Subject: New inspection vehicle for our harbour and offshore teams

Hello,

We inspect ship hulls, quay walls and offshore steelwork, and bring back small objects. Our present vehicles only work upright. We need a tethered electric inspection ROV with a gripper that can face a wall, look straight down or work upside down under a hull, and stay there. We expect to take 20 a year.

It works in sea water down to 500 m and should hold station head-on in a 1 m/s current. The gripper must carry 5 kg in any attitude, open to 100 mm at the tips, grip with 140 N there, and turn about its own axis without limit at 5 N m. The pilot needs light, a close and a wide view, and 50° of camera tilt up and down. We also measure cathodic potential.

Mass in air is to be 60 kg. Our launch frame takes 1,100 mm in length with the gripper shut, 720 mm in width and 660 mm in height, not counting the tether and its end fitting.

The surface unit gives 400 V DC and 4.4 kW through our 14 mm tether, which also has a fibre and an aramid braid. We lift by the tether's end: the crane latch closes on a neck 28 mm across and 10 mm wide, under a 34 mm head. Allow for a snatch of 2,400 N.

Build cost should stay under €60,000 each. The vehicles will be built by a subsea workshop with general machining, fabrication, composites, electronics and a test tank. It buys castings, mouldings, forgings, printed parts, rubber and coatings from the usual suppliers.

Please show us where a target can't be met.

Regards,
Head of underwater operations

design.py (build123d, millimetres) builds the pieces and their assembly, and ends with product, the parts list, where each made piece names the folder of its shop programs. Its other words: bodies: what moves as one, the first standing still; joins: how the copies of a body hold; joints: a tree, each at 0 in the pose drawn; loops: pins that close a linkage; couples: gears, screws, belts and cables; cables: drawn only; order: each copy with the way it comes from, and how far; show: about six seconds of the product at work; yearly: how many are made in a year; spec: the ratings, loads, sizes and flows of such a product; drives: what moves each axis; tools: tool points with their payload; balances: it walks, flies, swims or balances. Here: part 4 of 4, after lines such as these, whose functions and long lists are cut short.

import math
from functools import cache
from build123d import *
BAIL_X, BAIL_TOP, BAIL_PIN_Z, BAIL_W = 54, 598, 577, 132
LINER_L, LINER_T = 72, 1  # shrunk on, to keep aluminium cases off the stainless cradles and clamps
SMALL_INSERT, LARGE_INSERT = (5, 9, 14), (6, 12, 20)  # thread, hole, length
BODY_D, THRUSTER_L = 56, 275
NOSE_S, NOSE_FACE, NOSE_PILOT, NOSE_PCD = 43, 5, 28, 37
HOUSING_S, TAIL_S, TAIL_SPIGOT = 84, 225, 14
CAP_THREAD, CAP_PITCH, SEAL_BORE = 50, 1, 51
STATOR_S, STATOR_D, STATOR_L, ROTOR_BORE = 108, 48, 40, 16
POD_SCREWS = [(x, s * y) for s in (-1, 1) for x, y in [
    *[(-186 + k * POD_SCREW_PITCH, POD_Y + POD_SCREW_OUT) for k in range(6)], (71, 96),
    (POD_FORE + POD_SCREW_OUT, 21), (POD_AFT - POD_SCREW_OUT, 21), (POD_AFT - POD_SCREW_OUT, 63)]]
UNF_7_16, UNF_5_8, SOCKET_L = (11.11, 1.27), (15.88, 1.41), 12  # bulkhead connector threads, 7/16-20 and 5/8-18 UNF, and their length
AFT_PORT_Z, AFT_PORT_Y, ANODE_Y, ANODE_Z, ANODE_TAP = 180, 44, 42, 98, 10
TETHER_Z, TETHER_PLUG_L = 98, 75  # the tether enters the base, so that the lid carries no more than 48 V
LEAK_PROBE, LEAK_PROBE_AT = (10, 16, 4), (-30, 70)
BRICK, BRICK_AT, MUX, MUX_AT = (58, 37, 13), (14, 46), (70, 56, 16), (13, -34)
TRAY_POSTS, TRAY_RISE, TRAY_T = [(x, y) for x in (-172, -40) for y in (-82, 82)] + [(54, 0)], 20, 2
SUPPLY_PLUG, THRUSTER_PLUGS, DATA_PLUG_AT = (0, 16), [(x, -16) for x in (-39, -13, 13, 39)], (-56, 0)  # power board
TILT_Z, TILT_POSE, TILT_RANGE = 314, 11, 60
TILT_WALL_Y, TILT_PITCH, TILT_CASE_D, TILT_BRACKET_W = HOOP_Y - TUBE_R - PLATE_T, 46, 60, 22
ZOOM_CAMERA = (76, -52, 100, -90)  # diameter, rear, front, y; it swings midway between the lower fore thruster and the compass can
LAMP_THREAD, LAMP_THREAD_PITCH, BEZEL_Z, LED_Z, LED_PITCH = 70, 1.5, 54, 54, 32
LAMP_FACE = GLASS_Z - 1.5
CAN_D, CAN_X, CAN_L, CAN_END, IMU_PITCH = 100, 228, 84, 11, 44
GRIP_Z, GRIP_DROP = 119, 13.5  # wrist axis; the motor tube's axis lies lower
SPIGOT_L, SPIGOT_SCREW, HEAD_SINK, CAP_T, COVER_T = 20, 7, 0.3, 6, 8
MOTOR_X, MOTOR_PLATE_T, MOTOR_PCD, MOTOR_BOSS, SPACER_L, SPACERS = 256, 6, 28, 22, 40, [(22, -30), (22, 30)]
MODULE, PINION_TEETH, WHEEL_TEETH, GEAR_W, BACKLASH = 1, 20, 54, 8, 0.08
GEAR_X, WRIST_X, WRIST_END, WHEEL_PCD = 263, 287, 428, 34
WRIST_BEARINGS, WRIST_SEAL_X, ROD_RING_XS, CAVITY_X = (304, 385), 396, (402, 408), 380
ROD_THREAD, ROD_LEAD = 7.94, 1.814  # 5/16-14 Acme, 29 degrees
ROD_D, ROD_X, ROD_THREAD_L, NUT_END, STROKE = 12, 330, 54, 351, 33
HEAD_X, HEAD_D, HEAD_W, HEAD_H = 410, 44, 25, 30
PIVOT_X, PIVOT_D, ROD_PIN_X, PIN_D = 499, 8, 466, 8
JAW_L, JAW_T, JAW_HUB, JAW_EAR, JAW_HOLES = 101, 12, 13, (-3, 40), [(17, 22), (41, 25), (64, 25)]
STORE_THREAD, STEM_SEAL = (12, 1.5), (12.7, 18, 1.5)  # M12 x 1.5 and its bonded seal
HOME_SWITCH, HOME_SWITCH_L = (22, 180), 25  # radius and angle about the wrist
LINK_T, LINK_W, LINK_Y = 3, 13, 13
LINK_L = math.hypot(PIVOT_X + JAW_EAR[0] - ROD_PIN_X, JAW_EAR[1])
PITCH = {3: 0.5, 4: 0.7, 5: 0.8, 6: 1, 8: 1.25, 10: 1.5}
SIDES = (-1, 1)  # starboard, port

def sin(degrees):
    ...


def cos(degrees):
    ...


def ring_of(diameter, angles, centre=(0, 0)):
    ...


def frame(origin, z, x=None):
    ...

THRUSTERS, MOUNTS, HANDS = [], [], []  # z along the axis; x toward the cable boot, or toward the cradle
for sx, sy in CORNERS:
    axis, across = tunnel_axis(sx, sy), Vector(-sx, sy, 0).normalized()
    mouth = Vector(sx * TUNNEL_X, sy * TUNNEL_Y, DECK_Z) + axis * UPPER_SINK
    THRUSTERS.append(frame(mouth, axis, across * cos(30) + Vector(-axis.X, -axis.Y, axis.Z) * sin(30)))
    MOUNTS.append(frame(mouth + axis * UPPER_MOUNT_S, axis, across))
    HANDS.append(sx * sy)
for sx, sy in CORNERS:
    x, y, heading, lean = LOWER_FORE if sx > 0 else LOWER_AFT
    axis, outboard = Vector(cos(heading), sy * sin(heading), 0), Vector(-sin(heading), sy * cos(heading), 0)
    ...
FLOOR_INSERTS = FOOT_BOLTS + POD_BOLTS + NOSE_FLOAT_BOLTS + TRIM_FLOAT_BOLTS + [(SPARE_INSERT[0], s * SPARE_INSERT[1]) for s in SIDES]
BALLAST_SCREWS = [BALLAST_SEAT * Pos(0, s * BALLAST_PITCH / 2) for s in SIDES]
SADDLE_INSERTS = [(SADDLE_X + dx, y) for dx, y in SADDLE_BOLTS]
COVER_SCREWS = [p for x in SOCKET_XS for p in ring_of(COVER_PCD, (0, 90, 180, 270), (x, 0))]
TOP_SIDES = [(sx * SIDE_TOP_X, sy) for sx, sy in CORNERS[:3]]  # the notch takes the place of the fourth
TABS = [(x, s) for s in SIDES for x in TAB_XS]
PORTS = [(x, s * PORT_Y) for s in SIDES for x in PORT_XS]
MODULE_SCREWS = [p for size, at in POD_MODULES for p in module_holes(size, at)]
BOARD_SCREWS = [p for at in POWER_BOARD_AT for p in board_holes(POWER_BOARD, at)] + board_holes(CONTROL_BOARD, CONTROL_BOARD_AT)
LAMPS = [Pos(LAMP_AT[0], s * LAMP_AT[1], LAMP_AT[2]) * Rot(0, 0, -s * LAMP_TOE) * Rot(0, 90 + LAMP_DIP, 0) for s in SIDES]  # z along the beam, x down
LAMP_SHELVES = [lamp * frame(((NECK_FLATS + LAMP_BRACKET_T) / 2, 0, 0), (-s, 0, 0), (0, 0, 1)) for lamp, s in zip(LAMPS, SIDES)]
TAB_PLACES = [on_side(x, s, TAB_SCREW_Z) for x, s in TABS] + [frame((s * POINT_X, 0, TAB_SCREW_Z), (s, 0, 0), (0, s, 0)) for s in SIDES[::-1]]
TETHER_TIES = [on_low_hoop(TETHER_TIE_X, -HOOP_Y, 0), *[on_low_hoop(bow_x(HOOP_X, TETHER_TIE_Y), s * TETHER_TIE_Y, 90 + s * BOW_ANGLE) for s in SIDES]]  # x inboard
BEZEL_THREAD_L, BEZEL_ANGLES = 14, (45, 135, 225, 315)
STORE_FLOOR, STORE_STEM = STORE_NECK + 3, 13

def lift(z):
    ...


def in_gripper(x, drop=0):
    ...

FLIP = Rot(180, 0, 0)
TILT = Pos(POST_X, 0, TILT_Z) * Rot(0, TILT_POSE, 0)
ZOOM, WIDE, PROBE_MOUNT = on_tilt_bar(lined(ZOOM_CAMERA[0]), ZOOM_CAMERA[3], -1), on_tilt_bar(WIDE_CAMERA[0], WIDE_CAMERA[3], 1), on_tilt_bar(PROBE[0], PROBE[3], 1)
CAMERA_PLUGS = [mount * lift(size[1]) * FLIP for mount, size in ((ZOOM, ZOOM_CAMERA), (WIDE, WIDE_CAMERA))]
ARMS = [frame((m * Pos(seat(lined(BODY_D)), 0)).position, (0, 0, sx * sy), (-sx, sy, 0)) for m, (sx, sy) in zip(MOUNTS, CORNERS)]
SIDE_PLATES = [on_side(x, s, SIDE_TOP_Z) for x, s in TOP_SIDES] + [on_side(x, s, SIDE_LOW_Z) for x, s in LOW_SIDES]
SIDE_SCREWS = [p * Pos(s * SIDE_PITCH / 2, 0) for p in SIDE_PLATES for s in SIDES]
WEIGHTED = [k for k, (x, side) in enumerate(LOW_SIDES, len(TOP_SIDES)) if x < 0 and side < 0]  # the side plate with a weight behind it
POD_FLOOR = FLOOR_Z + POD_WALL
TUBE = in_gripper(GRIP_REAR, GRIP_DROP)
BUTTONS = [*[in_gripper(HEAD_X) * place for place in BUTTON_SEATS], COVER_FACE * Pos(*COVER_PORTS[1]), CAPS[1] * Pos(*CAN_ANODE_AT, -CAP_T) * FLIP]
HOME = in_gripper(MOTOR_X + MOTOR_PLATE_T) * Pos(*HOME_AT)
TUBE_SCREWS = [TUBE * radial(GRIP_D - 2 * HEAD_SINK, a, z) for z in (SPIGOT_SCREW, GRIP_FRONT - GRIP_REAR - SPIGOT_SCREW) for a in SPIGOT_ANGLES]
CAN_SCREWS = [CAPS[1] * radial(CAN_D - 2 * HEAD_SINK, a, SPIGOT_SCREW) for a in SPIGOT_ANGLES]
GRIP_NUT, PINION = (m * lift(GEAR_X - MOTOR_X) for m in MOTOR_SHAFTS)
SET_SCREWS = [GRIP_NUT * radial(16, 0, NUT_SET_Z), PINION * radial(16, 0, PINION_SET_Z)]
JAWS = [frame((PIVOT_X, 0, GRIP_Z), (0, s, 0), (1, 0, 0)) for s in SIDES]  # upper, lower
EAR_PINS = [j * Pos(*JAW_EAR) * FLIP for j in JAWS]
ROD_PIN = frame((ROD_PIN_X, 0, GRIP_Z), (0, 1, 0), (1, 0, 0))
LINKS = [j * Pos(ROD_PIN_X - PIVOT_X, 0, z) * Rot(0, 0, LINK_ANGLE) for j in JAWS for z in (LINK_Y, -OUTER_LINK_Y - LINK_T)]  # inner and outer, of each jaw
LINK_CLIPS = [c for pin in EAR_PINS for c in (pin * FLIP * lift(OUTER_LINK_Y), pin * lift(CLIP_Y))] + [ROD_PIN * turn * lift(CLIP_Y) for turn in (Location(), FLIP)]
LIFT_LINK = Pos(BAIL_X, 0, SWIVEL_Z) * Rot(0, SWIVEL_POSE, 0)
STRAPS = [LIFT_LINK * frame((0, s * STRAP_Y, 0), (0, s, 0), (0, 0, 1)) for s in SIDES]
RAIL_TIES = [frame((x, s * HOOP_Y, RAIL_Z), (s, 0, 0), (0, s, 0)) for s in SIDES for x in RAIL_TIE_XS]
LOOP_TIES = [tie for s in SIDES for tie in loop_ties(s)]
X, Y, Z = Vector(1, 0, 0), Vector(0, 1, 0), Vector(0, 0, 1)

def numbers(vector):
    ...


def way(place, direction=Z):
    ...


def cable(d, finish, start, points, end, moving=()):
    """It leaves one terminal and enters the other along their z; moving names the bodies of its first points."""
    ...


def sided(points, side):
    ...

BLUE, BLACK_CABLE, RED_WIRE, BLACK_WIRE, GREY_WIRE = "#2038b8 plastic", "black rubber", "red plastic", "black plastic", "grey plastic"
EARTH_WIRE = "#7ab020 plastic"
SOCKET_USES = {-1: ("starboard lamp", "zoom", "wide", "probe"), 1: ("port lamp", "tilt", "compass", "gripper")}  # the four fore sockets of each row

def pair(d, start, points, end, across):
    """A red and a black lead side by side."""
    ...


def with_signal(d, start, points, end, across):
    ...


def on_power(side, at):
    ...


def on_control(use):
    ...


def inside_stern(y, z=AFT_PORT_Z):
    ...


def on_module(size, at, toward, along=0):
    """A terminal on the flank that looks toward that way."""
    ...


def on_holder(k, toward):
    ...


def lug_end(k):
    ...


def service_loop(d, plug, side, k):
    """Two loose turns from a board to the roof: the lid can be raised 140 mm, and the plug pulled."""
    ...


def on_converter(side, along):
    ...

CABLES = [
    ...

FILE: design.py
    *with_signal(1.2, TUBE * Pos(-4.4, 0, SOCKET_L - CAP_T), [(TUBE * Pos(*p)).position for p in ((-18, 2, 19), (-35, 0, 38), (-36, 0, 60))], HOME * lift(-HOME_SWITCH_L) * FLIP, Y * 1.3),

    # Inside the pod
    *[lead for k, s in enumerate(SIDES) for lead in (
        cable(2.5, RED_WIRE, inside_stern(s * 2, TETHER_Z - 1.5), [], on_holder(k, -X)), cable(2.5, RED_WIRE, on_holder(k, X), [], on_converter(s, -26)),
        cable(2.5, BLACK_WIRE, inside_stern(s * 5.2, TETHER_Z), sided([(-170, 14, 97), (-153, 15, 94)], s), on_converter(s, -35)))],
    cable(2.5, RED_WIRE, inside_stern(0.5, TETHER_Z + 4.5), [(-164, 3.5, 103.5), (-140, 31, 103.5), (-62, 36, 103.5), (-28, 18, 98)], on_holder(2, -X)),
    cable(2.5, RED_WIRE, on_holder(2, X), [], on_module(BRICK, BRICK_AT, -Y, 24)),
    cable(2.5, BLACK_WIRE, inside_stern(3.4, TETHER_Z + 4), [(-165, 7, 103.5), (-142, 34, 103.5), (-62, 40, 103.5), (-8, 18, 95), (16, 17, 94)], on_module(BRICK, BRICK_AT, -Y, 14)),
    *[lead for s in SIDES for lead in pair(4, on_converter(s, 23), sided([(-83, 11, 97), (-83, 4.5, 109), (-86, 5, 137), (-94, 18, 152), (-106, 31, 144)], s), on_power(s, SUPPLY_PLUG), X * 3.6)],
    *[service_loop(5, on_power(s, at), s, k) for s in SIDES for k, at in enumerate(THRUSTER_PLUGS[::-s])],
    *pair(2.5, on_module(BRICK, BRICK_AT, Y), [(14, 77, 98), (14, 81, 109), (14, 81, 133), (14, 72, 143)], on_control("supply"), X * 2.5),
    *[service_loop(4, on_control(use), s, len(THRUSTER_PLUGS) + k) for s in SIDES for k, use in enumerate(SOCKET_USES[s])],
    cable(3, GREY_WIRE, on_power(-1, DATA_PLUG_AT), [(-163, -38, 139), (-146, -21, 141), (-116, -19, 156), (-88, -26, 166), (-56, -22, 146), (-26, -14, 140)], on_control("starboard data")),
    cable(3, GREY_WIRE, on_power(1, DATA_PLUG_AT), [(-48, 45, 141), (-34, 31, 146), (-21, 18, 140)], on_control("port data")),
    *with_signal(2, on_module(MUX, MUX_AT, -Y), [(13, -77, 98), (13, -82, 110), (13, -82, 131), (12, -72, 142)], on_control("multiplexer"), X * 3),
    *pair(1.6, inside_stern(-AFT_PORT_Y), [(-160, -30, 180), (-122, -20, 172), (-80, -19, 165), (-62, -16, 184), (-80, -10, 202), (-98, -10, 184), (-78, -12, 160), (-36, -22, 152)], on_control("depth"), Y * 1.2),
    *pair(1.2, Pos(*LEAK_PROBE_AT, POD_FLOOR) * frame((LEAK_PROBE[0] / 2, 0, LEAK_PROBE[2] / 2), X), [(-10, 76, 92), (-4, 83, 109), (-4, 82, 133), (-4, 72, 143)], on_control("leak"), Vector(0.8, -0.8, 0)),
    cable(2, "orange plastic", inside_stern(-2.5, TETHER_Z + 4.8), [(-164, -8, 102.5), (-132, -20, 101), (-70, -20, 99)], on_module(MUX, MUX_AT, -X, 14)),  # the fibre has a straight lane for its plug
    cable(2.5, EARTH_WIRE, inside_stern(-1, TETHER_Z - 5), [(-177, -9, 90.5)], lug_end(0)),
    cable(2.5, EARTH_WIRE, lug_end(1), [(-176, 17.5, 99), (-177, 12, 120), (-173, 2, 138), *[(-160 + 14 * sin(a), 2 - 14 * cos(a), 148 + a / 11) for a in range(0, 451, 90)], (-155, 16, 200), (-165, 8, 209)], lug_end(2)),
]


# ---------------------------------------------------------------- Product

STEEL, ALLOY, ACETAL = "stainless steel 316", "aluminium 6061-T6", "acetal (POM)"
BRIGHT, BLACK, YELLOW = "stainless steel", "#18181a anodised aluminium", "#f2d00c paint"
THRUSTER_NAMES = [f"{level} {end} {side} propeller" for level in ("upper", "lower") for end in ("fore", "aft") for side in ("starboard", "port")]


def listed(names):
    return [names] if isinstance(names, str) else names


def n(name, first, last=None):
    return [f"{name}-{k}" for k in range(first, (last or first) + 1)]


def per(name, k, count=1):
    """The copies of a piece that belong to the k-th of several like units."""
    return n(name, count * k + 1, count * (k + 1))


def made(names, material, finish, **more):
    return {name: {"folder": name.lower().replace(" ", "_"), "material": material, "finish": finish, **more} for name in listed(names)}


def bought(name, sold_as, material, finish, grams, **more):
    return {name: {"bought": sold_as, "material": material, "finish": finish, "grams": grams, **more}}


def standard(sold_as, *names):
    return {name: {"bought": sold_as, "finish": "black rubber" if "ORING" in sold_as else BRIGHT} for name in names}


def thread(male, d, pitch, start, end, place=Location()):
    return {"male": male, "d": d, "pitch": pitch, "from": numbers((place * lift(start)).position), "to": numbers((place * lift(end)).position)}


def hose_clamp(name, low, high):
    return bought(name, f"worm-drive hose clamp DIN 3017 {low}-{high} x 9, W5 stainless", STEEL, BRIGHT, 4 + high // 8, flexible=True)


def liner(name, d, finish):
    return bought(name, f"cold-shrink sleeve for {d} mm, wall {LINER_T}, {LINER_L} long, EPDM", "rubber EPDM", finish, round(0.26 * d))


BULKHEAD_THREAD = [thread(True, *UNF_7_16, 0, -SOCKET_L)]
MOTOR_THREADS = [thread(False, 3, PITCH[3], 0, -7, Pos(*p)) for p in ring_of(MOTOR_PCD, (45, 135, 225, 315))]
STRAIGHT_PLUG = "wet-mate in-line cable connector with locking sleeve"
THRUSTER_MOTOR = "frameless brushless motor 48 x 40, 48 V, 1.1 N m, 3000 rpm, Hall sensors"
TILT_UNIT = "oil-filled subsea worm gear actuator 200:1, 24 V, 5 N m, with feedback potentiometer"
GRIP_MOTOR = "DC gear motor with planetary gearbox and encoder, for running in oil, 36 mm, 24 V 2.5 A, 200 rpm, 0.9 N m"
ROLL_MOTOR = "DC gear motor with planetary gearbox and encoder, for running in oil, 36 mm, 24 V 2.5 A, 60 rpm, 3 N m"
ZOOM_UNIT, WIDE_UNIT = "subsea colour zoom camera 24 V 5 W, RS-485 control, 500 m", "subsea wide-angle camera 24 V 2 W, 500 m"

# Thrusters and gripper are full of white oil a little above sea pressure, which is left out
PIECES = {
    **made(["Top float", "Bottom float", "Nose float", "Trim float"], "foam", YELLOW),

    **made(["Side plate", "Socket cover", "Tilt bearing", "Saddle half", "Saddle cap", "Compensator piston", "Gripper piston"], ACETAL, "black plastic"),
    **made(["Trim weight", "Hoop half", "Hoop end", "Hoop side", "Post", "Side rail", "Lifting beam", "Beam cap", "Bail gusset", "Bail", "End plate", "Thruster arm", "Tilt bracket", "Lamp bracket", "Cradle",
            "Tilt bar", "Thruster shaft", "Wrist shaft", "Jaw", "Jaw link", "Lift block", "Lift strap", "Tether grip", "Nose float spacer", "Trim float spacer", "Pod spacer"], STEEL, BRIGHT),
    **made("Compensator tube", ALLOY, BLACK, threads=[thread(True, *STORE_THREAD, -3, -STORE_STEM)]),
    **made(["Float tab", "Point tab", "Pedestal foot", "Pedestal"], STEEL, "black paint"),
    **made(["Float sleeve", "Motor tube", "End cap", "Gear cover", "Gripper snout"], ALLOY, BLACK),
    **made("Thruster housing", ALLOY, BLACK, threads=[thread(False, CAP_THREAD, CAP_PITCH, 8, 17), thread(False, CAP_THREAD, CAP_PITCH, TAIL_S - HOUSING_S - TAIL_SPIGOT + 0.4, TAIL_S - HOUSING_S)]),
    **made("Thruster nose", ALLOY, BLACK, threads=[thread(True, CAP_THREAD, CAP_PITCH, HOUSING_S - NOSE_S + 9, HOUSING_S - NOSE_S + 16)]),
    **made("Thruster tail", ALLOY, BLACK, threads=[thread(True, CAP_THREAD, CAP_PITCH, 0, TAIL_SPIGOT - 2)]),
    **made(["Compensator spring", "Gripper spring"], "stainless steel 304", BRIGHT),
    **made("Duct", "PA12", "black plastic"), **made("Right propeller", "PA12", "#c8201c plastic"), **made("Left propeller", "PA12", "#c8201c plastic"),
    **made("Pod base", ALLOY, YELLOW), **made("Pod lid", ALLOY, YELLOW), **made(["Tray", "Bearing plate"], "aluminium 5052-H32", "aluminium"),
    **made("Power board", "FR4", "green"), **made("Control board", "FR4", "green"),
    **made("Lamp body", ALLOY, BLACK, threads=[thread(True, LAMP_THREAD, LAMP_THREAD_PITCH, BEZEL_Z + 3, LAMP_FACE)]),
    **made("Lamp bezel", ALLOY, BLACK, threads=[thread(False, LAMP_THREAD, LAMP_THREAD_PITCH, 0, BEZEL_THREAD_L)]),
    **made(["Compass can", "Can lid"], ALLOY, "#8c929c anodised aluminium"), **made("Motor plate", ALLOY, "aluminium"), **made("Gripper head", ALLOY, "aluminium"),
    **made("Roll pinion", "alloy steel 42CrMo4", "steel"), **made("Roll wheel", "alloy steel 42CrMo4", "steel"),
    **made("Grip nut", "phosphor bronze", "bronze", threads=[thread(False, ROD_THREAD, ROD_LEAD, ROD_X - GEAR_X, NUT_END - GEAR_X)]),
    **made(["Ear pin", "Rod pin"], "phosphor bronze", "bronze"),
    **made("Grip rod", STEEL, BRIGHT, threads=[thread(True, ROD_THREAD, ROD_LEAD, 0, ROD_THREAD_L)]),
    **made("Ballast plate", STEEL, BRIGHT),

    **bought("Thruster stator", THRUSTER_MOTOR, "electrical steel", "copper", 300), **bought("Thruster rotor", THRUSTER_MOTOR, "steel", "nickel", 170),
    **bought("Thruster drive", "round brushless motor drive 48 V 25 A, RS-485, pressure tolerant", "FR4", "green plastic", 25),
    **bought("Thruster seal", "rotary shaft seal 10 x 22 x 7, type A, nbr", "rubber NBR", "black rubber", 4.6),
    **bought("Wrist seal", "rotary shaft seal 20 x 32 x 7, pressure type for 5 bar, nbr", "rubber NBR", "black rubber", 8),
    **bought("Diaphragm", "rolling diaphragm for bore 36 and piston 30, height 20, flange 48, nitrile on fabric", "rubber NBR", "black rubber", 4),
    **bought("Slip washer", "PTFE washer 36.5 x 48 x 1", "PTFE", "white plastic", 1.7),
    **bought("Wave washer", "wave spring washer for bearing 6001, 27.6 x 23 x 0.3, 40 N", "spring steel", "blackened steel", 0.4, flexible=True),
    **bought("Shaft circlip", "shaft circlip DIN 471 10 x 1, groove 9.6 x 1.1", "spring steel", "blackened steel", 0.4, flexible=True),
    **liner("Thruster liner", BODY_D, "black rubber"), **liner("Zoom camera liner", ZOOM_CAMERA[0], "black rubber"), **liner("Can liner", CAN_D, "#8c929c plastic"),
    **bought("Cable boot", "moulded cable penetrator M10 x 1, anodised aluminium, with its O-ring, 4 cores", "aluminium", "black rubber", 16, threads=[thread(True, 10, 1, 0, -5)]),
    # Sockets and plugs have from 2 to 12 pins in one size of shell
    **bought("Socket", "wet-mate bulkhead connector 7/16-20 UNF with its O-ring, 300 V 10 A a pin", STEEL, BRIGHT, 26, threads=BULKHEAD_THREAD),
    **bought("Angle plug", "wet-mate right-angle cable connector with locking sleeve", "rubber CR", "black rubber", 14), **bought("Roof plug", STRAIGHT_PLUG, "rubber CR", "black rubber", 18),
    **bought("Lamp plug", STRAIGHT_PLUG, "rubber CR", "#c8201c plastic", 18), **bought("Camera plug", STRAIGHT_PLUG, "rubber CR", "#c8201c plastic", 18),
    **bought("Gripper penetrator", "moulded right-angle cable penetrator 7/16-20 UNF with its O-ring, 12 cores", STEEL, "black rubber", 34, threads=BULKHEAD_THREAD),
    **bought("Tether penetrator", "hybrid bulkhead connector 5/8-18 UNF with its O-ring, 600 V 16 A and one fibre", STEEL, BRIGHT, 80, threads=[thread(True, *UNF_5_8, 0, -SOCKET_L)]),
    **bought("Tether plug", "moulded hybrid cable connector with locking sleeve, 600 V 16 A and one fibre", "rubber CR", "black rubber", 70),
    **bought("Depth sensor", "pressure sensor 60 bar, two-wire 4-20 mA, 7/16-20 UNF with its O-ring", STEEL, BRIGHT, 45, threads=BULKHEAD_THREAD),
    **bought("Vacuum plug", "vacuum test port 7/16-20 UNF with its O-ring and cap", STEEL, BRIGHT, 24, threads=BULKHEAD_THREAD),
    **bought("Anode", "zinc button anode 36 x 10", "zinc", "zinc", 62), **bought("Button anode", "zinc button anode 20 x 12, countersunk for M6", "zinc", "zinc", 22),
    **bought("Tip anode", "zinc button anode 24 x 5, countersunk for M6", "zinc", "zinc", 14),
    **bought("Relief valve", "pressure relief valve M8 with its O-ring, opens at 2 bar, stainless", STEEL, BRIGHT, 11, threads=[thread(True, 8, PITCH[8], 0, -SOCKET_L)]),
    **bought("Stem seal", "bonded seal M12, 12.7 x 18 x 1.5, stainless and nitrile", STEEL, BRIGHT, 1.2),
    **bought("Fuse holder", "chassis fuse holder for 5 x 20, 600 V 16 A", "PA6", "black plastic", 3),
    **bought("Converter fuse", "ceramic fuse 5 x 20, 450 V DC, 8 A", "ceramic", "white plastic", 1), **bought("Brick fuse", "ceramic fuse 5 x 20, 450 V DC, 2 A", "ceramic", "white plastic", 1),
    **bought("Pod seal", "O-ring 275 x 3, nitrile", "rubber NBR", "black rubber", 8),
    **bought("Fill seal", "bonded seal M8, 8.7 x 13 x 1, stainless and nitrile", STEEL, BRIGHT, 0.5),
    **bought("Oil seal", "bonded seal M4, 4.5 x 7 x 1, stainless and nitrile", STEEL, BRIGHT, 0.2),
    **bought("Home switch", "Hall switch M5 x 0.5 x 25, 3.3 V, three leads, potted", STEEL, BRIGHT, 3, threads=[thread(True, 5, 0.5, 0, -HOME_SWITCH_L)]),
    **bought("Leak probe", "leak probe with two electrodes, self-adhesive", "FR4", "green plastic", 1),
    **bought("Earth terminal", "bare ring terminal 2.5 mm2, M4", "copper", "tin", 1.2),
    **bought("Bus converter", "full-brick bus converter module 400 V to 48 V, 3000 W", "aluminium", "black plastic", 260),
    **bought("Brick converter", "quarter-brick converter module 400 V to 24 V, 300 W", "aluminium", "black plastic", 70),
    **bought("Multiplexer", "fibre-optic video and data multiplexer module 24 V 4 W", "aluminium", "aluminium", 80),
    **bought("Tray post", "male-female hexagon standoff M4 x 20 + 5, 7 across flats, brass", "brass", "brass", 6,
             threads=[thread(True, 4, PITCH[4], 0, -5), thread(False, 4, PITCH[4], TRAY_RISE, TRAY_RISE - 9)]),
    **bought("Tilt actuator", TILT_UNIT, "aluminium", BLACK, 520, threads=[thread(False, 6, PITCH[6], 0, 12, Pos(s * TILT_PITCH / 2, 0)) for s in SIDES]),
    **bought("Tilt output", TILT_UNIT, STEEL, BRIGHT, 115),
    **bought("Zoom camera", ZOOM_UNIT, "aluminium", "#3c3c3e anodised aluminium", 850), **bought("Zoom camera port", ZOOM_UNIT, "glass", "clear", 32),
    **bought("Wide camera", WIDE_UNIT, STEEL, BRIGHT, 400), **bought("Wide camera port", WIDE_UNIT, "glass", "clear", 11),
    **bought("Probe", "subsea proximity probe for cathodic potential, 36 x 168, 24 V, two-wire 4-20 mA", STEEL, BRIGHT, 380),
    **bought("Lamp glass", "toughened borosilicate sight glass 63 x 17", "glass", "clear", 118),
    **bought("Glass gasket", "aramid fibre gasket 46 x 56 x 0.5", "gasket fibre", "grey plastic", 0.7), **bought("Glass cushion", "flat rubber ring 53 x 63 x 1, nitrile", "rubber NBR", "black rubber", 1.1),
    **bought("LED module", "white LED lamp module 24 V 30 W with its regulator and thermal fold-back", "aluminium", "white plastic", 10),
    **bought("Inertial unit", "nine-axis inertial sensor with compass, 24 V 1 W", "aluminium", "orange plastic", 55),
    **bought("Grip motor", GRIP_MOTOR, "steel", "steel", 380, threads=MOTOR_THREADS), **bought("Grip motor shaft", GRIP_MOTOR, "steel", "steel", 11),
    **bought("Roll motor", ROLL_MOTOR, "steel", "steel", 410, threads=MOTOR_THREADS), **bought("Roll motor shaft", ROLL_MOTOR, "steel", "steel", 11),
    **bought("Spacer", "aluminium round spacer M5 x 40, plain, outside 10", "aluminium", "aluminium", 6),
    **bought("Jaw bush", "wrapped plain bearing 8 x 10 x 5.5, bronze with PTFE", "bronze", "bronze", 1.2),
    **bought("Wrist circlip", "shaft circlip DIN 471 20 x 1.2, groove 19 x 1.3", "spring steel", "blackened steel", 1.3, flexible=True),
    **bought("Nut circlip", "shaft circlip DIN 471 15 x 1, groove 14.3 x 1.1", "spring steel", "blackened steel", 0.7, flexible=True),
    **bought("Seal circlip", "bore circlip DIN 472 32 x 1.2, groove 33.7 x 1.3, stainless", "spring steel", BRIGHT, 2.3, flexible=True),  # stainless spring steel 1.4122
    **bought("Tilt pin", "slotted spring pin ISO 8752 5 x 28, heavy duty, stainless", "stainless steel 304", BRIGHT, 2.6),
    **bought("Pivot screw", "shoulder screw 8 x 25, M6, ISO 7379, A4 stainless", STEEL, BRIGHT, 17, threads=[thread(True, 6, PITCH[6], -HEAD_W - 1.6, -HEAD_W - 11)]),
    **bought("Float washer", "large washer ISO7093 M6, 18 x 1.6, A4 stainless", STEEL, BRIGHT, 2.8),
    **bought("Large insert", "bond-in threaded insert M6 x 20, A4 stainless", STEEL, BRIGHT, 13, threads=[thread(False, 6, PITCH[6], 0, LARGE_INSERT[2])]),
    **bought("Small insert", "bond-in threaded insert M5 x 14, A4 stainless", STEEL, BRIGHT, 5, threads=[thread(False, 5, PITCH[5], 0, SMALL_INSERT[2])]),
    **bought("Rail tie", "black UV-proof cable tie 200 x 4.8", "PA6", "black plastic", 1, flexible=True),
    **bought("Loop tie", "black UV-proof cable tie 200 x 4.8", "PA6", "black plastic", 1, flexible=True),
    **bought("Tether tie", "black UV-proof cable tie 200 x 4.8", "PA6", "black plastic", 1, flexible=True),
    **hose_clamp("Thruster clamp", 60, 80), **hose_clamp("Zoom camera clamp", 70, 90), **hose_clamp("Wide camera clamp", 50, 70),
    **hose_clamp("Probe clamp", 40, 60), **hose_clamp("Can clamp", 100, 120),

    # Screws, nuts, washers and outside clips are A4 stainless. Every thread without a lock nut, those of the thrusters' noses and tails too, takes medium threadlocker,
    # which also keeps the sea out of it; only the anodes' screws go in dry, on bare metal.
    **standard("ISO4762 M3x8", "Board screw", "LED screw", "Holder screw"), **standard("ISO4762 M3x10", "Module screw", "Inertial unit screw"),
    **standard("ISO4762 M3x12", "Duct screw"), **standard("ISO4762 M4x8", "Tray screw", "Earth screw"), **standard("ISO4762 M5x12", "Lamp screw"), **standard("ISO4762 M4x20", "Snout screw"),
    **standard("ISO4762 M5x16", "Pod screw", "Anode screw", "Ballast screw"), **standard("ISO4762 M5x55", "Spacer screw"), **standard("ISO4762 M3x16", "Drive screw"),
    **standard("ISO4762 M6x16", "Actuator screw"), **standard("ISO4762 M6x20", "Foot screw", "Tilt bearing screw"), **standard("ISO4762 M5x30", "Head screw"),
    **standard("ISO10642 M6x12", "Tip screw"), **standard("ISO4762 M6x35", "Trim float screw"), **standard("ISO10642 M6x20", "Button screw"), **standard("ISO7380 M5x16", "Cover screw"),
    **standard("ISO4762 M6x80", "Pod bolt"), **standard("ISO4762 M6x90", "Nose float screw", "Float bolt"), **standard("ISO4762 M6x100", "Saddle screw"),
    **standard("ISO7380 M4x6", "Oil screw"), **standard("ISO4762 M10x50", "Bail bolt"), **standard("ISO4762 M10x55", "Swivel bolt"),
    **standard("ISO10642 M3x12", "Motor screw"), **standard("ISO10642 M3x30", "Wheel screw"), **standard("ISO10642 M4x10", "Tube screw", "Can screw"),
    **standard("ISO10642 M5x16", "Plate screw"), **standard("ISO7380 M8x10", "Fill screw"), **standard("ISO7380 M6x20", "Tab screw"),
    **standard("ISO4026 M4x5", "Set screw"), **standard("ISO7040 M6", "Pivot nut"), **standard("ISO7040 M8", "Propeller nut"), **standard("ISO7040 M10", "Link nut"),
    **standard("ISO7089 M6", "Pivot washer", "Saddle washer", "Tab shim"), **standard("DIN6799 6", "Link clip", "Ear clip"), **standard("STANDOFF M3x8", "Standoff"),
    **standard("ISO2338 3x18", "Drive pin"), **standard("ISO2338 4x12", "Pod dowel"), **standard("MAGNET 4x2", "Home magnet"), **standard("BEARING 6001", "Nose bearing inner", "Nose bearing outer"),
    **standard("BEARING 6000", "Thruster bearing inner", "Thruster bearing outer"), **standard("BEARING 6805", "Rear wrist bearing inner", "Rear wrist bearing outer"),
    **standard("BEARING 6804", "Front wrist bearing inner", "Front wrist bearing outer"), **standard("BEARING 6902", "Nut bearing inner", "Nut bearing outer"),
    **standard("ORING 12x1.5", "Rod O-ring"), **standard("ORING 20x2", "Piston O-ring"), **standard("ORING 42x2", "Snout O-ring"), **standard("ORING 47x2", "Nose O-ring"),
    **standard("ORING 57x2", "Lamp O-ring"), **standard("ORING 81x2", "Cap O-ring"), **standard("ORING 88x2", "Can O-ring"),
}


def propeller_copy(k):
    return n("Right propeller" if HANDS[k] > 0 else "Left propeller", HANDS[:k + 1].count(HANDS[k]))


LINK_NAMES = [f"{jaw} {side} link" for jaw in ("upper", "lower") for side in ("inner", "outer")]
BODIES = {
    "frame": [],
    **{name: propeller_copy(k) + per("Thruster shaft", k) + per("Thruster rotor", k) + per("Propeller nut", k) + per("Drive pin", k)
       + per("Nose bearing inner", k) + per("Thruster bearing inner", k) + per("Shaft circlip", k) for k, name in enumerate(THRUSTER_NAMES)},
    "cameras": ["Tilt bar-1", "Tilt output-1", "Tilt pin-1", "Zoom camera-1", "Zoom camera port-1", "Wide camera-1", "Wide camera port-1", "Probe-1", "Zoom camera liner-1",
                *n("Cradle", 10, 12), *n("Zoom camera clamp", 1, 2), *n("Wide camera clamp", 1, 2), *n("Probe clamp", 1, 2), *n("Camera plug", 1, 2)],
    "wrist": ["Wrist shaft-1", "Roll wheel-1", "Rear wrist bearing inner-1", "Front wrist bearing inner-1", "Wrist circlip-1", "Nut bearing outer-1", "Gripper head-1",
              "Pivot screw-1", "Pivot washer-1", "Pivot nut-1", *n("Wheel screw", 1, 3), *n("Rod O-ring", 1, 2), *n("Head screw", 1, 2), *n("Button anode", 1, 2), *n("Button screw", 1, 2), "Home magnet-1"],
    "pinion": ["Roll pinion-1", "Roll motor shaft-1", "Set screw-2"],
    "nut": ["Grip nut-1", "Grip motor shaft-1", "Set screw-1", "Nut bearing inner-1", "Nut circlip-1"],
    "rod": ["Grip rod-1", "Rod pin-1", *n("Link clip", 5, 6)],
    **{f"{which} jaw": per("Jaw", k) + per("Jaw bush", k) + per("Ear pin", k) + per("Link clip", k, 2) + per("Ear clip", k) for k, which in enumerate(("upper", "lower"))},
    **{name: per("Jaw link", k) for k, name in enumerate(LINK_NAMES)},
    "lift block": ["Lift block-1", "Bail bolt-1", "Swivel bolt-1", *n("Link nut", 1, 2)],
    "lift link": ["Tether grip-1", *n("Lift strap", 1, 2)],
}


def join(how, ones, others):
    """Each of the ones to the other of its rank, or all to one."""
    return [[one, others[k * len(others) // len(ones)], how] for k, one in enumerate(ones)]


FLOOR_COUNT, SIDE_COUNT = len(FLOOR_INSERTS) + len(SADDLE_INSERTS), 2 * len(TOP_SIDES)
LARGE_COUNT, SMALL_COUNT = FLOOR_COUNT + len(TAB_PLACES), len(SIDE_SCREWS) + len(COVER_SCREWS)
BALLAST_INSERTS = n("Small insert", SMALL_COUNT + 1, SMALL_COUNT + len(BALLAST_SCREWS))
FUSES = [*n("Converter fuse", 1, 2), "Brick fuse-1"]
JOINS = [
    ["Hoop half-2", "Hoop half-1", "weld"], *[j for end in n("Hoop end", 1, 2) for j in join("weld", n("Hoop side", 1, 2), [end])],
    *join("weld", n("Post", 1, 4), n("Hoop half", 1, 2)), *join("weld", n("Post", 1, 4), n("Hoop end", 1, 2)),
    *join("weld", n("Side rail", 1, 2), n("Post", 1, 2)), *join("weld", n("Side rail", 1, 2), n("Post", 3, 4)),
    *join("weld", n("Hoop side", 1, 2) + n("Beam cap", 1, 2) + n("Bail gusset", 1, 2), ["Lifting beam-1"]),
    *join("weld", n("Beam cap", 1, 2), n("Hoop side", 1, 2)), *join("weld", n("Bail gusset", 1, 2), ["Bail-1"]),
    *join("weld", n("End plate", 1, 2), n("Hoop end", 1, 2)), *join("weld", n("Thruster arm", 1, 4), n("Hoop end", 1, 2)),
    *[[f"Float tab-{k + 1}", "Hoop half-2" if x < 0 else "Hoop half-1", "weld"] for k, (x, _) in enumerate(TABS)],
    *join("weld", n("Point tab", 1, 2), n("Hoop half", 1, 2)), *join("weld", n("Tilt bracket", 1, 2), n("Post", 1, 2)), *join("weld", n("Lamp bracket", 1, 2), n("Post", 1, 2)),
    *join("weld", n("Cradle", 1, 9), n("Thruster arm", 1, 4) + n("Pedestal", 1, 4) + ["End plate-1"]), *join("weld", n("Cradle", 10, 12), ["Tilt bar-1"]),
    *join("weld", n("Pedestal", 1, 4), n("Pedestal foot", 1, 4)), *join("weld", n("Lift strap", 1, 2), ["Tether grip-1"]),
    *join("glue", n("Large insert", 1, LARGE_COUNT) + n("Small insert", SIDE_COUNT + 1, len(SIDE_SCREWS)) + BALLAST_INSERTS, ["Bottom float-1"]),
    *join("glue", n("Small insert", 1, SIDE_COUNT) + n("Small insert", len(SIDE_SCREWS) + 1, SMALL_COUNT), ["Top float-1"]),
    *join("glue", n("Thruster stator", 1, 8), n("Thruster housing", 1, 8)), *join("glue", n("Thruster rotor", 1, 8), n("Thruster shaft", 1, 8)),
    *join("glue", ["Home magnet-1", "Leak probe-1"], ["Roll wheel-1", "Pod base-1"]),
    *[j for name in ("Nose bearing inner", "Thruster bearing inner", "Drive pin") for j in join("press", n(name, 1, 8), n("Thruster shaft", 1, 8))],
    *join("press", n("Thruster seal", 1, 8), n("Thruster nose", 1, 8)),
    *join("press", n("Thruster liner", 1, 8) + ["Can liner-1", "Zoom camera liner-1"], n("Thruster housing", 1, 8) + ["Compass can-1", "Zoom camera-1"]),  # shrunk on
    *join("clamp", n("Thruster clamp", 1, 16), n("Thruster liner", 1, 8)), *join("clamp", n("Thruster clamp", 1, 16), n("Cradle", 1, 8)),
    *[j for k, (clamp, held) in enumerate((("Can clamp", "Can liner-1"), ("Zoom camera clamp", "Zoom camera liner-1"), ("Wide camera clamp", "Wide camera-1"), ("Probe clamp", "Probe-1")))
      for other in (held, f"Cradle-{9 + k}") for j in join("clamp", n(clamp, 1, 2), [other])],
    *join("press", n("Pod dowel", 1, 2), ["Pod base-1"]), *join("press", n("Standoff", 1, len(BOARD_SCREWS)), ["Tray-1"]),  # the standoffs are clinched
    # The plugs are pushed on and held by their threaded locking sleeves
    *join("press", n("Roof plug", 1, len(PORTS)) + ["Angle plug-1"] + n("Lamp plug", 1, 2) + n("Camera plug", 1, 2) + ["Tether plug-1"], n("Socket", 1, 19) + ["Zoom camera-1", "Wide camera-1", "Tether penetrator-1"]),
    ["Gripper head-1", "Wrist shaft-1", "clamp"], *join("snap", FUSES, n("Fuse holder", 1, 3)),
    ["Tilt pin-1", "Tilt output-1", "press"], ["Rod pin-1", "Grip rod-1", "press"], *join("press", n("Ear pin", 1, 2), n("Jaw", 1, 2)), *join("press", n("Jaw bush", 1, 2), n("Jaw", 1, 2)),
    *join("press", ["Front wrist bearing outer-1", "Wrist seal-1"], ["Gripper snout-1"]),
    *join("press", ["Rear wrist bearing inner-1", "Nut bearing outer-1"], ["Wrist shaft-1"]), ["Nut bearing inner-1", "Grip nut-1", "press"],
    *join("tie", n("Rail tie", 1, len(RAIL_TIES)), n("Side rail", 1, 2)), *join("tie", n("Tether tie", 1, len(TETHER_TIES)), ["Hoop half-1"]),
    *join("tie", n("Loop tie", 1, len(LOOP_TIES)), [tube for k in (1, 2) for tube in ("Hoop end-2", f"Hoop side-{k}", f"Hoop side-{k}", f"Post-{k}", f"Post-{k + 2}")]),
]


def hinge(name, on, moves, place, axis, **more):
    return {"name": name, "type": "hinge", "on": on, "moves": moves, "at": numbers(place.position), "axis": numbers(axis), **more}


GRIP_TURNS = STROKE / ROD_LEAD * 360
JOINTS = [
    *[hinge(name, "frame", name, t * lift(STATOR_S), way(t)) for name, t in zip(THRUSTER_NAMES, THRUSTERS)],
    hinge("camera tilt", "frame", "cameras", TILT, Y, range=[-TILT_RANGE - TILT_POSE, TILT_RANGE - TILT_POSE]),
    hinge("wrist roll", "frame", "wrist", in_gripper(WRIST_BEARINGS[1]), X),
    hinge("roll pinion", "frame", "pinion", PINION, X),
    hinge("grip", "wrist", "nut", in_gripper(WRIST_X), X, range=[0, GRIP_TURNS]),
    {"name": "grip rod", "type": "slide", "on": "wrist", "moves": "rod", "at": [ROD_PIN_X, 0, GRIP_Z], "axis": numbers(X), "range": [-STROKE, 0]},
    *[hinge(f"{which} jaw", "wrist", f"{which} jaw", JAWS[k], way(JAWS[k])) for k, which in enumerate(("upper", "lower"))],
    *[hinge(name, "rod", name, ROD_PIN, Y) for name in LINK_NAMES],
    hinge("lift block", "frame", "lift block", Pos(BAIL_X, 0, BAIL_PIN_Z), X, slack=True),
    hinge("lift link", "lift block", "lift link", LIFT_LINK, Y, slack=True),
]
DRIVES = [
    *[{"joint": name, "by": per("Thruster stator", k) + per("Thruster rotor", k), "rated": 1.1, "peak": 1.4, "speed": 3000 * 6} for k, name in enumerate(THRUSTER_NAMES)],
    {"joint": "camera tilt", "by": ["Tilt actuator-1", "Tilt output-1"], "rated": 5, "peak": 8, "speed": 20},
    {"joint": "wrist roll", "by": ["Roll motor-1", "Roll motor shaft-1"], "rated": 7, "peak": 9, "speed": 60 * 6 * PINION_TEETH // WHEEL_TEETH},
    {"joint": "grip", "by": ["Grip motor-1", "Grip motor shaft-1"], "rated": 0.85, "peak": 0.85, "speed": 200 * 6, "with": "wrist roll"},
]


# ---- Order of assembly

def put(copies, direction=None, travel=0):
    step = {"put": listed(copies)}
    return step if direction is None else {**step, "from": numbers(direction), "travel": travel}


def put_each(name, first, places, travel):
    return [put(f"{name}-{first + k}", way(place), travel) for k, place in enumerate(places)]


def thread_in(copies, *moves):
    return {"put": listed(copies), "path": [numbers(move) for move in moves]}


def wrap(copies):
    return [{"put": [copy], "in_place": "opened"} for copy in copies]


def group(name, *steps):
    return {"group": name, "steps": list(steps)}


def bearing(name, k=1):
    return n(f"{name} inner", k) + n(f"{name} outer", k)


def build_thruster(k):
    tail, boot = way(THRUSTERS[k]), way(THRUSTERS[k], X)
    return [
        group(f"nose {k + 1}", put(per("Thruster nose", k)), put(per("Thruster seal", k), tail, 70), put(per("Wave washer", k), tail, 60), put(per("Nose O-ring", k), tail, 30)),
        group(f"shaft {k + 1}", put(per("Thruster shaft", k)), put(per("Thruster rotor", k), tail, 70), put(bearing("Nose bearing", k + 1), -tail, 70)),
        group(f"thruster {k + 1}", put(per("Thruster housing", k)), put(per("Thruster liner", k), tail, 140), put(per("Thruster stator", k), -tail, 80),
              put(f"@shaft {k + 1}", -tail, 90), put(f"@nose {k + 1}", -tail, 110), put(bearing("Thruster bearing", k + 1), tail, 70), put(per("Shaft circlip", k), tail, 70),
              put(per("Bearing plate", k), tail, 70), put(per("Drive pin", k), boot, 45), put(per("Duct", k), -tail, 70),
              put(per("Duct screw", k, 4), -tail, 70), put(propeller_copy(k), -tail, 50), put(per("Propeller nut", k), -tail, 20), put(per("Thruster drive", k), tail, 70),
              put(per("Drive screw", k, 2), tail, 80), put(per("Cable boot", k), boot, 50), put(per("Diaphragm", k), tail, 30), put(per("Slip washer", k), tail, 30),
              put(per("Compensator piston", k), tail, 30), put(per("Compensator spring", k), tail, 20),
              put(per("Thruster tail", k), tail, 70), put(per("Oil seal", k), -boot, 50), put(per("Oil screw", k), -boot, 50), put(per("Tip anode", k), tail, 20), put(per("Tip screw", k), tail, 20)),
    ]


def fit_thruster(k, *moves):
    return [thread_in(f"@thruster {k + 1}", *moves), *wrap(per("Thruster clamp", k, 2))]


def fit_side_plate(k):
    out = way(SIDE_PLATES[k])
    return [*[put(per("Trim weight", i), out, 30) for i, plate in enumerate(WEIGHTED) if plate == k], put(per("Side plate", k), out, 20), put(per("Plate screw", k, 2), out, 30)]


def build_compensator(k):
    return [group(f"piston {k + 1}", put(per("Gripper piston", k)), put(per("Piston O-ring", k), X, 15)),
            group(f"compensator {k + 1}", put(per("Compensator tube", k)), put(per("Stem seal", k), -X, 20), put(per("Gripper spring", k), X, 120), put(f"@piston {k + 1}", X, 60))]


def build_lamp(k):
    beam = way(LAMPS[k])
    return group(f"lamp {k + 1}", put(per("Lamp body", k)), put(n("Socket", len(PORTS) + k + 2), -beam, 30), put(per("LED module", k), beam, 30), put(per("LED screw", k, 2), beam, 40),
                 *[put(per(name, k), beam, 15) for name in ("Lamp O-ring", "Glass gasket", "Lamp glass", "Glass cushion")], put(per("Lamp bezel", k), beam, 40))


def fit_lamp(k):
    beam = way(LAMPS[k])
    return [thread_in(f"@lamp {k + 1}", beam * 40, X * 400), put(per("Lamp screw", k, 2), way(LAMPS[k], X), 20), put(per("Lamp plug", k), -beam, 30)]


ORDER = [
    *[step for k in range(8) for step in build_thruster(k)],
    *[group(f"pedestal {k + 1}", put(per("Pedestal foot", k)), put(per("Pedestal", k), Z, 10), put(n("Cradle", k + 5), Z, 10)) for k in range(4)],
    *[group(f"arm {k + 1}", put(per("Thruster arm", k)), put(per("Cradle", k), -way(ARMS[k], X), 60)) for k in range(4)],
    group("beam", put("Lifting beam-1"), put(n("Bail gusset", 1, 2), Z, 70), put("Bail-1", Z, 30)),
    group("upper hoop", put("@beam"), put("Hoop side-1", -Y, 30), put("Hoop side-2", Y, 30), put(n("Beam cap", 1, 2), Z, 50), put("Hoop end-1", X, 20), put("Hoop end-2", -X, 20)),
    group("cage", put("Hoop half-1"), put("Hoop half-2", -X, 20), put(n("Post", 1, 4), Z, 30), put(n("Side rail", 1, 2), Z, 120), put("@upper hoop", Z, 50),
          put(n("End plate", 1, 2), Z, 200), put("Cradle-9", -Z, 450),
          *[thread_in(f"@arm {k + 1}", -way(ARMS[k], X) * 20, Z * 250) for k in range(4)], *put_each("Float tab", 1, TAB_PLACES[:len(TABS)], 20),
          *put_each("Point tab", 1, TAB_PLACES[len(TABS):], 20),
          *[thread_in(per("Tilt bracket", k), -s * Y * 20, X * 250) for k, s in enumerate(SIDES)], *[thread_in(per("Lamp bracket", k), -way(shelf, Y) * 30, X * 250) for k, shelf in enumerate(LAMP_SHELVES)]),
    group("lid", put("Pod lid-1"), put(n("Socket", 1, len(PORTS)), Z, 30), put(["Depth sensor-1", "Vacuum plug-1"], -X, 40),
          put("Earth terminal-3", -Z, 100), put("Earth screw-3", -Z, 100)),
    group("tray", put("Tray-1"), put(n("Standoff", 1, len(BOARD_SCREWS)), -Z, 15)),
    group("pod", put("Pod base-1"), put(n("Pod dowel", 1, 2), Z, 20), put("Tether penetrator-1", -X, 40), put("Leak probe-1", Z, 70), put(n("Bus converter", 1, 2) + ["Brick converter-1", "Multiplexer-1"], Z, 70),
          put(n("Module screw", 1, len(MODULE_SCREWS)), Z, 70), put(n("Earth terminal", 1, 2), Z, 70), put(n("Earth screw", 1, 2), Z, 70), put(n("Tray post", 1, len(TRAY_POSTS)), Z, 70),
          put(n("Fuse holder", 1, 3), Z, 70), put(n("Holder screw", 1, 3), Z, 70), put(FUSES, Z, 70), put("@tray", Z, 50), put(n("Tray screw", 1, len(TRAY_POSTS)), Z, 50),
          put(n("Power board", 1, 2) + ["Control board-1"], Z, 40), put(n("Board screw", 1, len(BOARD_SCREWS)), Z, 40),
          put("Pod seal-1", Z, 20), put("@lid", Z, 20), put(n("Pod screw", 1, len(POD_SCREWS)), Z, 140), put(n("Anode", 1, 2), -X, 50), put(n("Anode screw", 1, 2), -X, 60)),
    *build_compensator(0), *build_compensator(1), build_lamp(0), build_lamp(1),
    group("end cap", put("End cap-1"), put("Cap O-ring-1", X, 20), put("Gripper penetrator-1", -X, 30), put("Relief valve-1", -X, 40), put(["@compensator 1", "@compensator 2"], X, 40)),
    group("can lid", put("Can lid-1"), put("Can O-ring-1", X, 20), put(n("Socket", len(PORTS) + 1), -X, 30), put("Fill seal-1", -X, 30), put("Fill screw-1", -X, 40),
          put("Button anode-4", -X, 30), put("Button screw-4", -X, 40)),
    group("nut", put("Grip nut-1"), put(bearing("Nut bearing"), -X, 40), put("Nut circlip-1", -X, 30)),
    group("wheel", put("Roll wheel-1"), put("Home magnet-1", -X, 10)),
    group("wrist", put("Wrist shaft-1"), put(bearing("Rear wrist bearing"), X, 130), put(n("Rod O-ring", 1), X, 40), put(n("Rod O-ring", 2), X, 30), put("@nut", -X, 80),
          put("@wheel", -X, 30), put(n("Wheel screw", 1, 3), -X, 40)),
    group("motors", put("Motor plate-1"), put("Home switch-1", -X, 15), put(["Grip motor-1", "Grip motor shaft-1"], -X, 50), put(["Roll motor-1", "Roll motor shaft-1"], -X, 150), put(n("Motor screw", 1, 8), X, 40),
          put("Roll pinion-1", X, 20), put("Set screw-2", way(SET_SCREWS[1]), 30)),
    *[group(f"jaw {k + 1}", put(per("Jaw", k)), put(per("Jaw bush", k), way(EAR_PINS[k]), 20), put(per("Ear pin", k), way(EAR_PINS[k]), 30), put(per("Ear clip", k), -X, 20)) for k in range(2)],
    group("gripper", put("Gripper snout-1"), put("Snout O-ring-1", -X, 25), put(bearing("Front wrist bearing"), X, 25),
          put("Gear cover-1", -X, 35), put(n("Snout screw", 1, 4), X, 95), put("Cap O-ring-2", -X, 15), put("@wrist", -X, 180), put("Wrist circlip-1", X, 90), put("Wrist seal-1", X, 80),
          put("Seal circlip-1", X, 80), put("Grip rod-1", X, 110), put("Fill seal-2", X, 110), put("Fill screw-2", X, 160), put("Button anode-3", X, 150), put("Button screw-3", X, 170),
          put(n("Spacer", 1, 2), -X, 50), put("@motors", -X, 30), put(n("Spacer screw", 1, 2), -X, 180), put("Set screw-1", Z, 50), put("Motor tube-1", -X, 190),
          put("@end cap", -X, 140), *put_each("Tube screw", 1, TUBE_SCREWS, 40), put("Gripper head-1", X, 70), put(n("Head screw", 1, 2), Z, 70),
          *put_each("Button anode", 1, BUTTONS[:2], 50), *put_each("Button screw", 1, BUTTONS[:2], 70),
          put("Rod pin-1", Y, 75), put("@jaw 1", Z, 70), put("@jaw 2", -Z, 80), put("Pivot screw-1", -Y, 80), put("Pivot washer-1", Y, 40), put("Pivot nut-1", Y, 40),
          put("Jaw link-1", -Y, 40), put("Jaw link-3", Y, 40), put("Jaw link-2", Y, 40), put("Jaw link-4", -Y, 40), *[put(f"Link clip-{k + 1}", -way(clip, X), 20) for k, clip in enumerate(LINK_CLIPS)]),
    group("compass", put("Compass can-1"), put("Inertial unit-1", -X, 80), put(n("Inertial unit screw", 1, 2), -X, 80), put("@can lid", -X, 30), *put_each("Can screw", 1, CAN_SCREWS, 40),
          put("Can liner-1", X, 90), put("Angle plug-1", -X, 30)),
    group("zoom", put(["Zoom camera-1", "Zoom camera port-1"]), put("Zoom camera liner-1", -way(ZOOM), 110)),
    group("tilt", put("Tilt bar-1"), put("Cradle-10", -way(TILT), 30), put(n("Cradle", 11, 12), way(TILT), 30), put(["Tilt actuator-1", "Tilt output-1"], Y, 40), put("Tilt pin-1", way(TILT), 60),
          put("Tilt bearing-1", -Y, 30)),
    group("top", put("Top float-1"), put(n("Small insert", len(SIDE_SCREWS) + 1, SMALL_COUNT), Z, 110), *put_each("Small insert", 1, SIDE_SCREWS[:SIDE_COUNT], 20)),
    group("link", put("Tether grip-1"), *put_each("Lift strap", 1, STRAPS, 20)),
    group("bottom", put("Bottom float-1"), put(n("Large insert", 1, FLOOR_COUNT), Z, 50), *put_each("Large insert", FLOOR_COUNT + 1, TAB_PLACES, 30),
          *put_each("Small insert", SIDE_COUNT + 1, SIDE_SCREWS[SIDE_COUNT:], 20), put(BALLAST_INSERTS, -Z, 70), put("Ballast plate-1", -Z, 60), put(n("Ballast screw", 1, 2), -Z, 70)),

    put("@bottom"),
    put([f"@pedestal {k + 1}" for k in range(4)], Z, 20), put(n("Foot screw", 1, 8), Z, 110), put(n("Pod spacer", 1, 4), Z, 90), put("@pod", Z, 90), put(n("Pod bolt", 1, 4), Z, 200),
    put(n("Roof plug", 1, len(PORTS)), Z, 30), put("Tether plug-1", -X, 200),
    put(n("Trim float", 1, 2), Z, 200), put(n("Trim float spacer", 1, 4), Z, 200), put(n("Float washer", 5, 8), Z, 200), put(n("Trim float screw", 1, 4), Z, 220),
    put("@cage", Z, 300), put(n("Anode", 3, 4), -Z, 30), put(n("Anode screw", 3, 4), -Z, 30), put(n("Tab shim", 1, len(TAB_PLACES)), -Z, 18), *put_each("Tab screw", 1, TAB_PLACES, 40),
    *[step for k in range(4, 8) for step in fit_thruster(k, Z * 56, -way(THRUSTERS[k]) * 420)],
    thread_in("Saddle half-1", Z * 30, X * 160), thread_in("@gripper", X * 14, Z * 20, X * 340), thread_in("Saddle cap-1", Z * 50, X * 160),
    *[thread_in(c, Z * 130, X * 160) for c in n("Saddle washer", 1, 4) + n("Saddle screw", 1, 4)],
    *[thread_in(c, Z * 130, X * 330) for c in n("Nose float", 1, 2)], *[thread_in(c, Z * 150, X * 500) for c in n("Nose float spacer", 1, 4)],

    *[thread_in(c, Z * 60, X * 500) for c in n("Float washer", 1, 4)], *[thread_in(c, Z * 150, X * 500) for c in n("Nose float screw", 1, 4)],
    thread_in("@compass", -Z * 40, X * 350), *wrap(n("Can clamp", 1, 2)), thread_in("@tilt", Z * 6, X * 300), put(n("Tilt bearing screw", 1, 2), -Y, 60), put(n("Actuator screw", 1, 2), Y, 60),
    thread_in("@zoom", way(TILT, X) * 130, X * 350), *wrap(n("Zoom camera clamp", 1, 2)),
    thread_in(["Wide camera-1", "Wide camera port-1"], way(TILT, X) * 130, X * 350), *wrap(n("Wide camera clamp", 1, 2)),
    thread_in("Probe-1", way(TILT, X) * 130, X * 350), *wrap(n("Probe clamp", 1, 2)), *put_each("Camera plug", 1, CAMERA_PLUGS, 20),
    *fit_lamp(0), *fit_lamp(1),
    *[step for k in range(4) for step in fit_thruster(k, -way(MOUNTS[k], X) * 60, -way(THRUSTERS[k]) * 420)],
    {"put": n("Rail tie", 1, len(RAIL_TIES)) + n("Loop tie", 1, len(LOOP_TIES)) + n("Tether tie", 1, len(TETHER_TIES)), "in_place": "tied"},
    put("@top", Z, 200), put(n("Float sleeve", 1, 4), Z, 160), put(n("Float bolt", 1, 4), Z, 160), put(n("Socket cover", 1, 2), Z, 60), put(n("Cover screw", 1, len(COVER_SCREWS)), Z, 70),
    *[step for k in range(len(SIDE_PLATES)) for step in fit_side_plate(k)],
    put("Lift block-1", Z, 50), put("Bail bolt-1", -X, 500), put("Link nut-1", X, 600), put("@link", Z, 50), put("Swivel bolt-1", -Y, 420), put("Link nut-2", Y, 400),
]

SPIN = {name: 720 * hand for name, hand in zip(THRUSTER_NAMES, HANDS)}

product = {
    "name": "Eight-thruster inspection ROV with gripper",
    "yearly": 20,
    "pieces": PIECES,
    "bodies": BODIES,
    "joins": JOINS,
    "joints": JOINTS,
    "couples": [{"follows": "roll pinion", "drive": "wrist roll", "ratio": -WHEEL_TEETH / PINION_TEETH, "between": ["Roll pinion-1", "Roll wheel-1"]},
                {"follows": "grip rod", "drive": "grip", "ratio": -ROD_LEAD / 360, "between": ["Grip rod-1", "Grip nut-1"]}],
    "loops": [{"between": [name, f"{name.split()[0]} jaw"], "at": numbers((link * Pos(LINK_L, 0, LINK_T / 2)).position), "axis": numbers(Y)} for name, link in zip(LINK_NAMES, LINKS)],
    "drives": DRIVES,
    "tools": [{"on": "Gripper head-1", "at": [PIVOT_X + JAW_L / 2, 0, GRIP_Z], "payload_kg": 5}],
    "balances": True,  # it swims: in sea water it floats level and a little light. Its centre of mass lies just short of 10 mm under that of buoyancy, no lower, since it works nose down and inverted; the thrusters hold attitude and payload
    "cables": CABLES,
    "order": ORDER,
    "show": [
        {"light": True, "seconds": 0.4},
        {"move": {**SPIN, "camera tilt": -50}, "seconds": 1.2, "steady": True},
        {"move": {**{name: 2 * turn for name, turn in SPIN.items()}, "camera tilt": 25, "grip": GRIP_TURNS}, "seconds": 1.6, "steady": True},
        {"move": {**{name: 3 * turn for name, turn in SPIN.items()}, "wrist roll": 90}, "seconds": 1, "steady": True},
        {"move": {**{name: 4 * turn for name, turn in SPIN.items()}, "grip": GRIP_TURNS / 6}, "seconds": 1.2, "steady": True},
        {"move": {**{name: 2 * turn for name, turn in SPIN.items()}, "wrist roll": 0, "camera tilt": 0}, "seconds": 1.2, "steady": True},
    ],
    "spec": {"grams": 60000, "ip": 68, "volts": 400, "watts": 4400, "work": [{"drive": "grip", "by": "motor", "out": "upper jaw", "travel": 35, "newtons": 140 * JAW_L, "rated": 850}],
             "loads": [{"on": "Tether grip-1", "newtons": 2400, "way": numbers(way(LIFT_LINK))}]},  # a snatch of 3.5 g on the crane
}
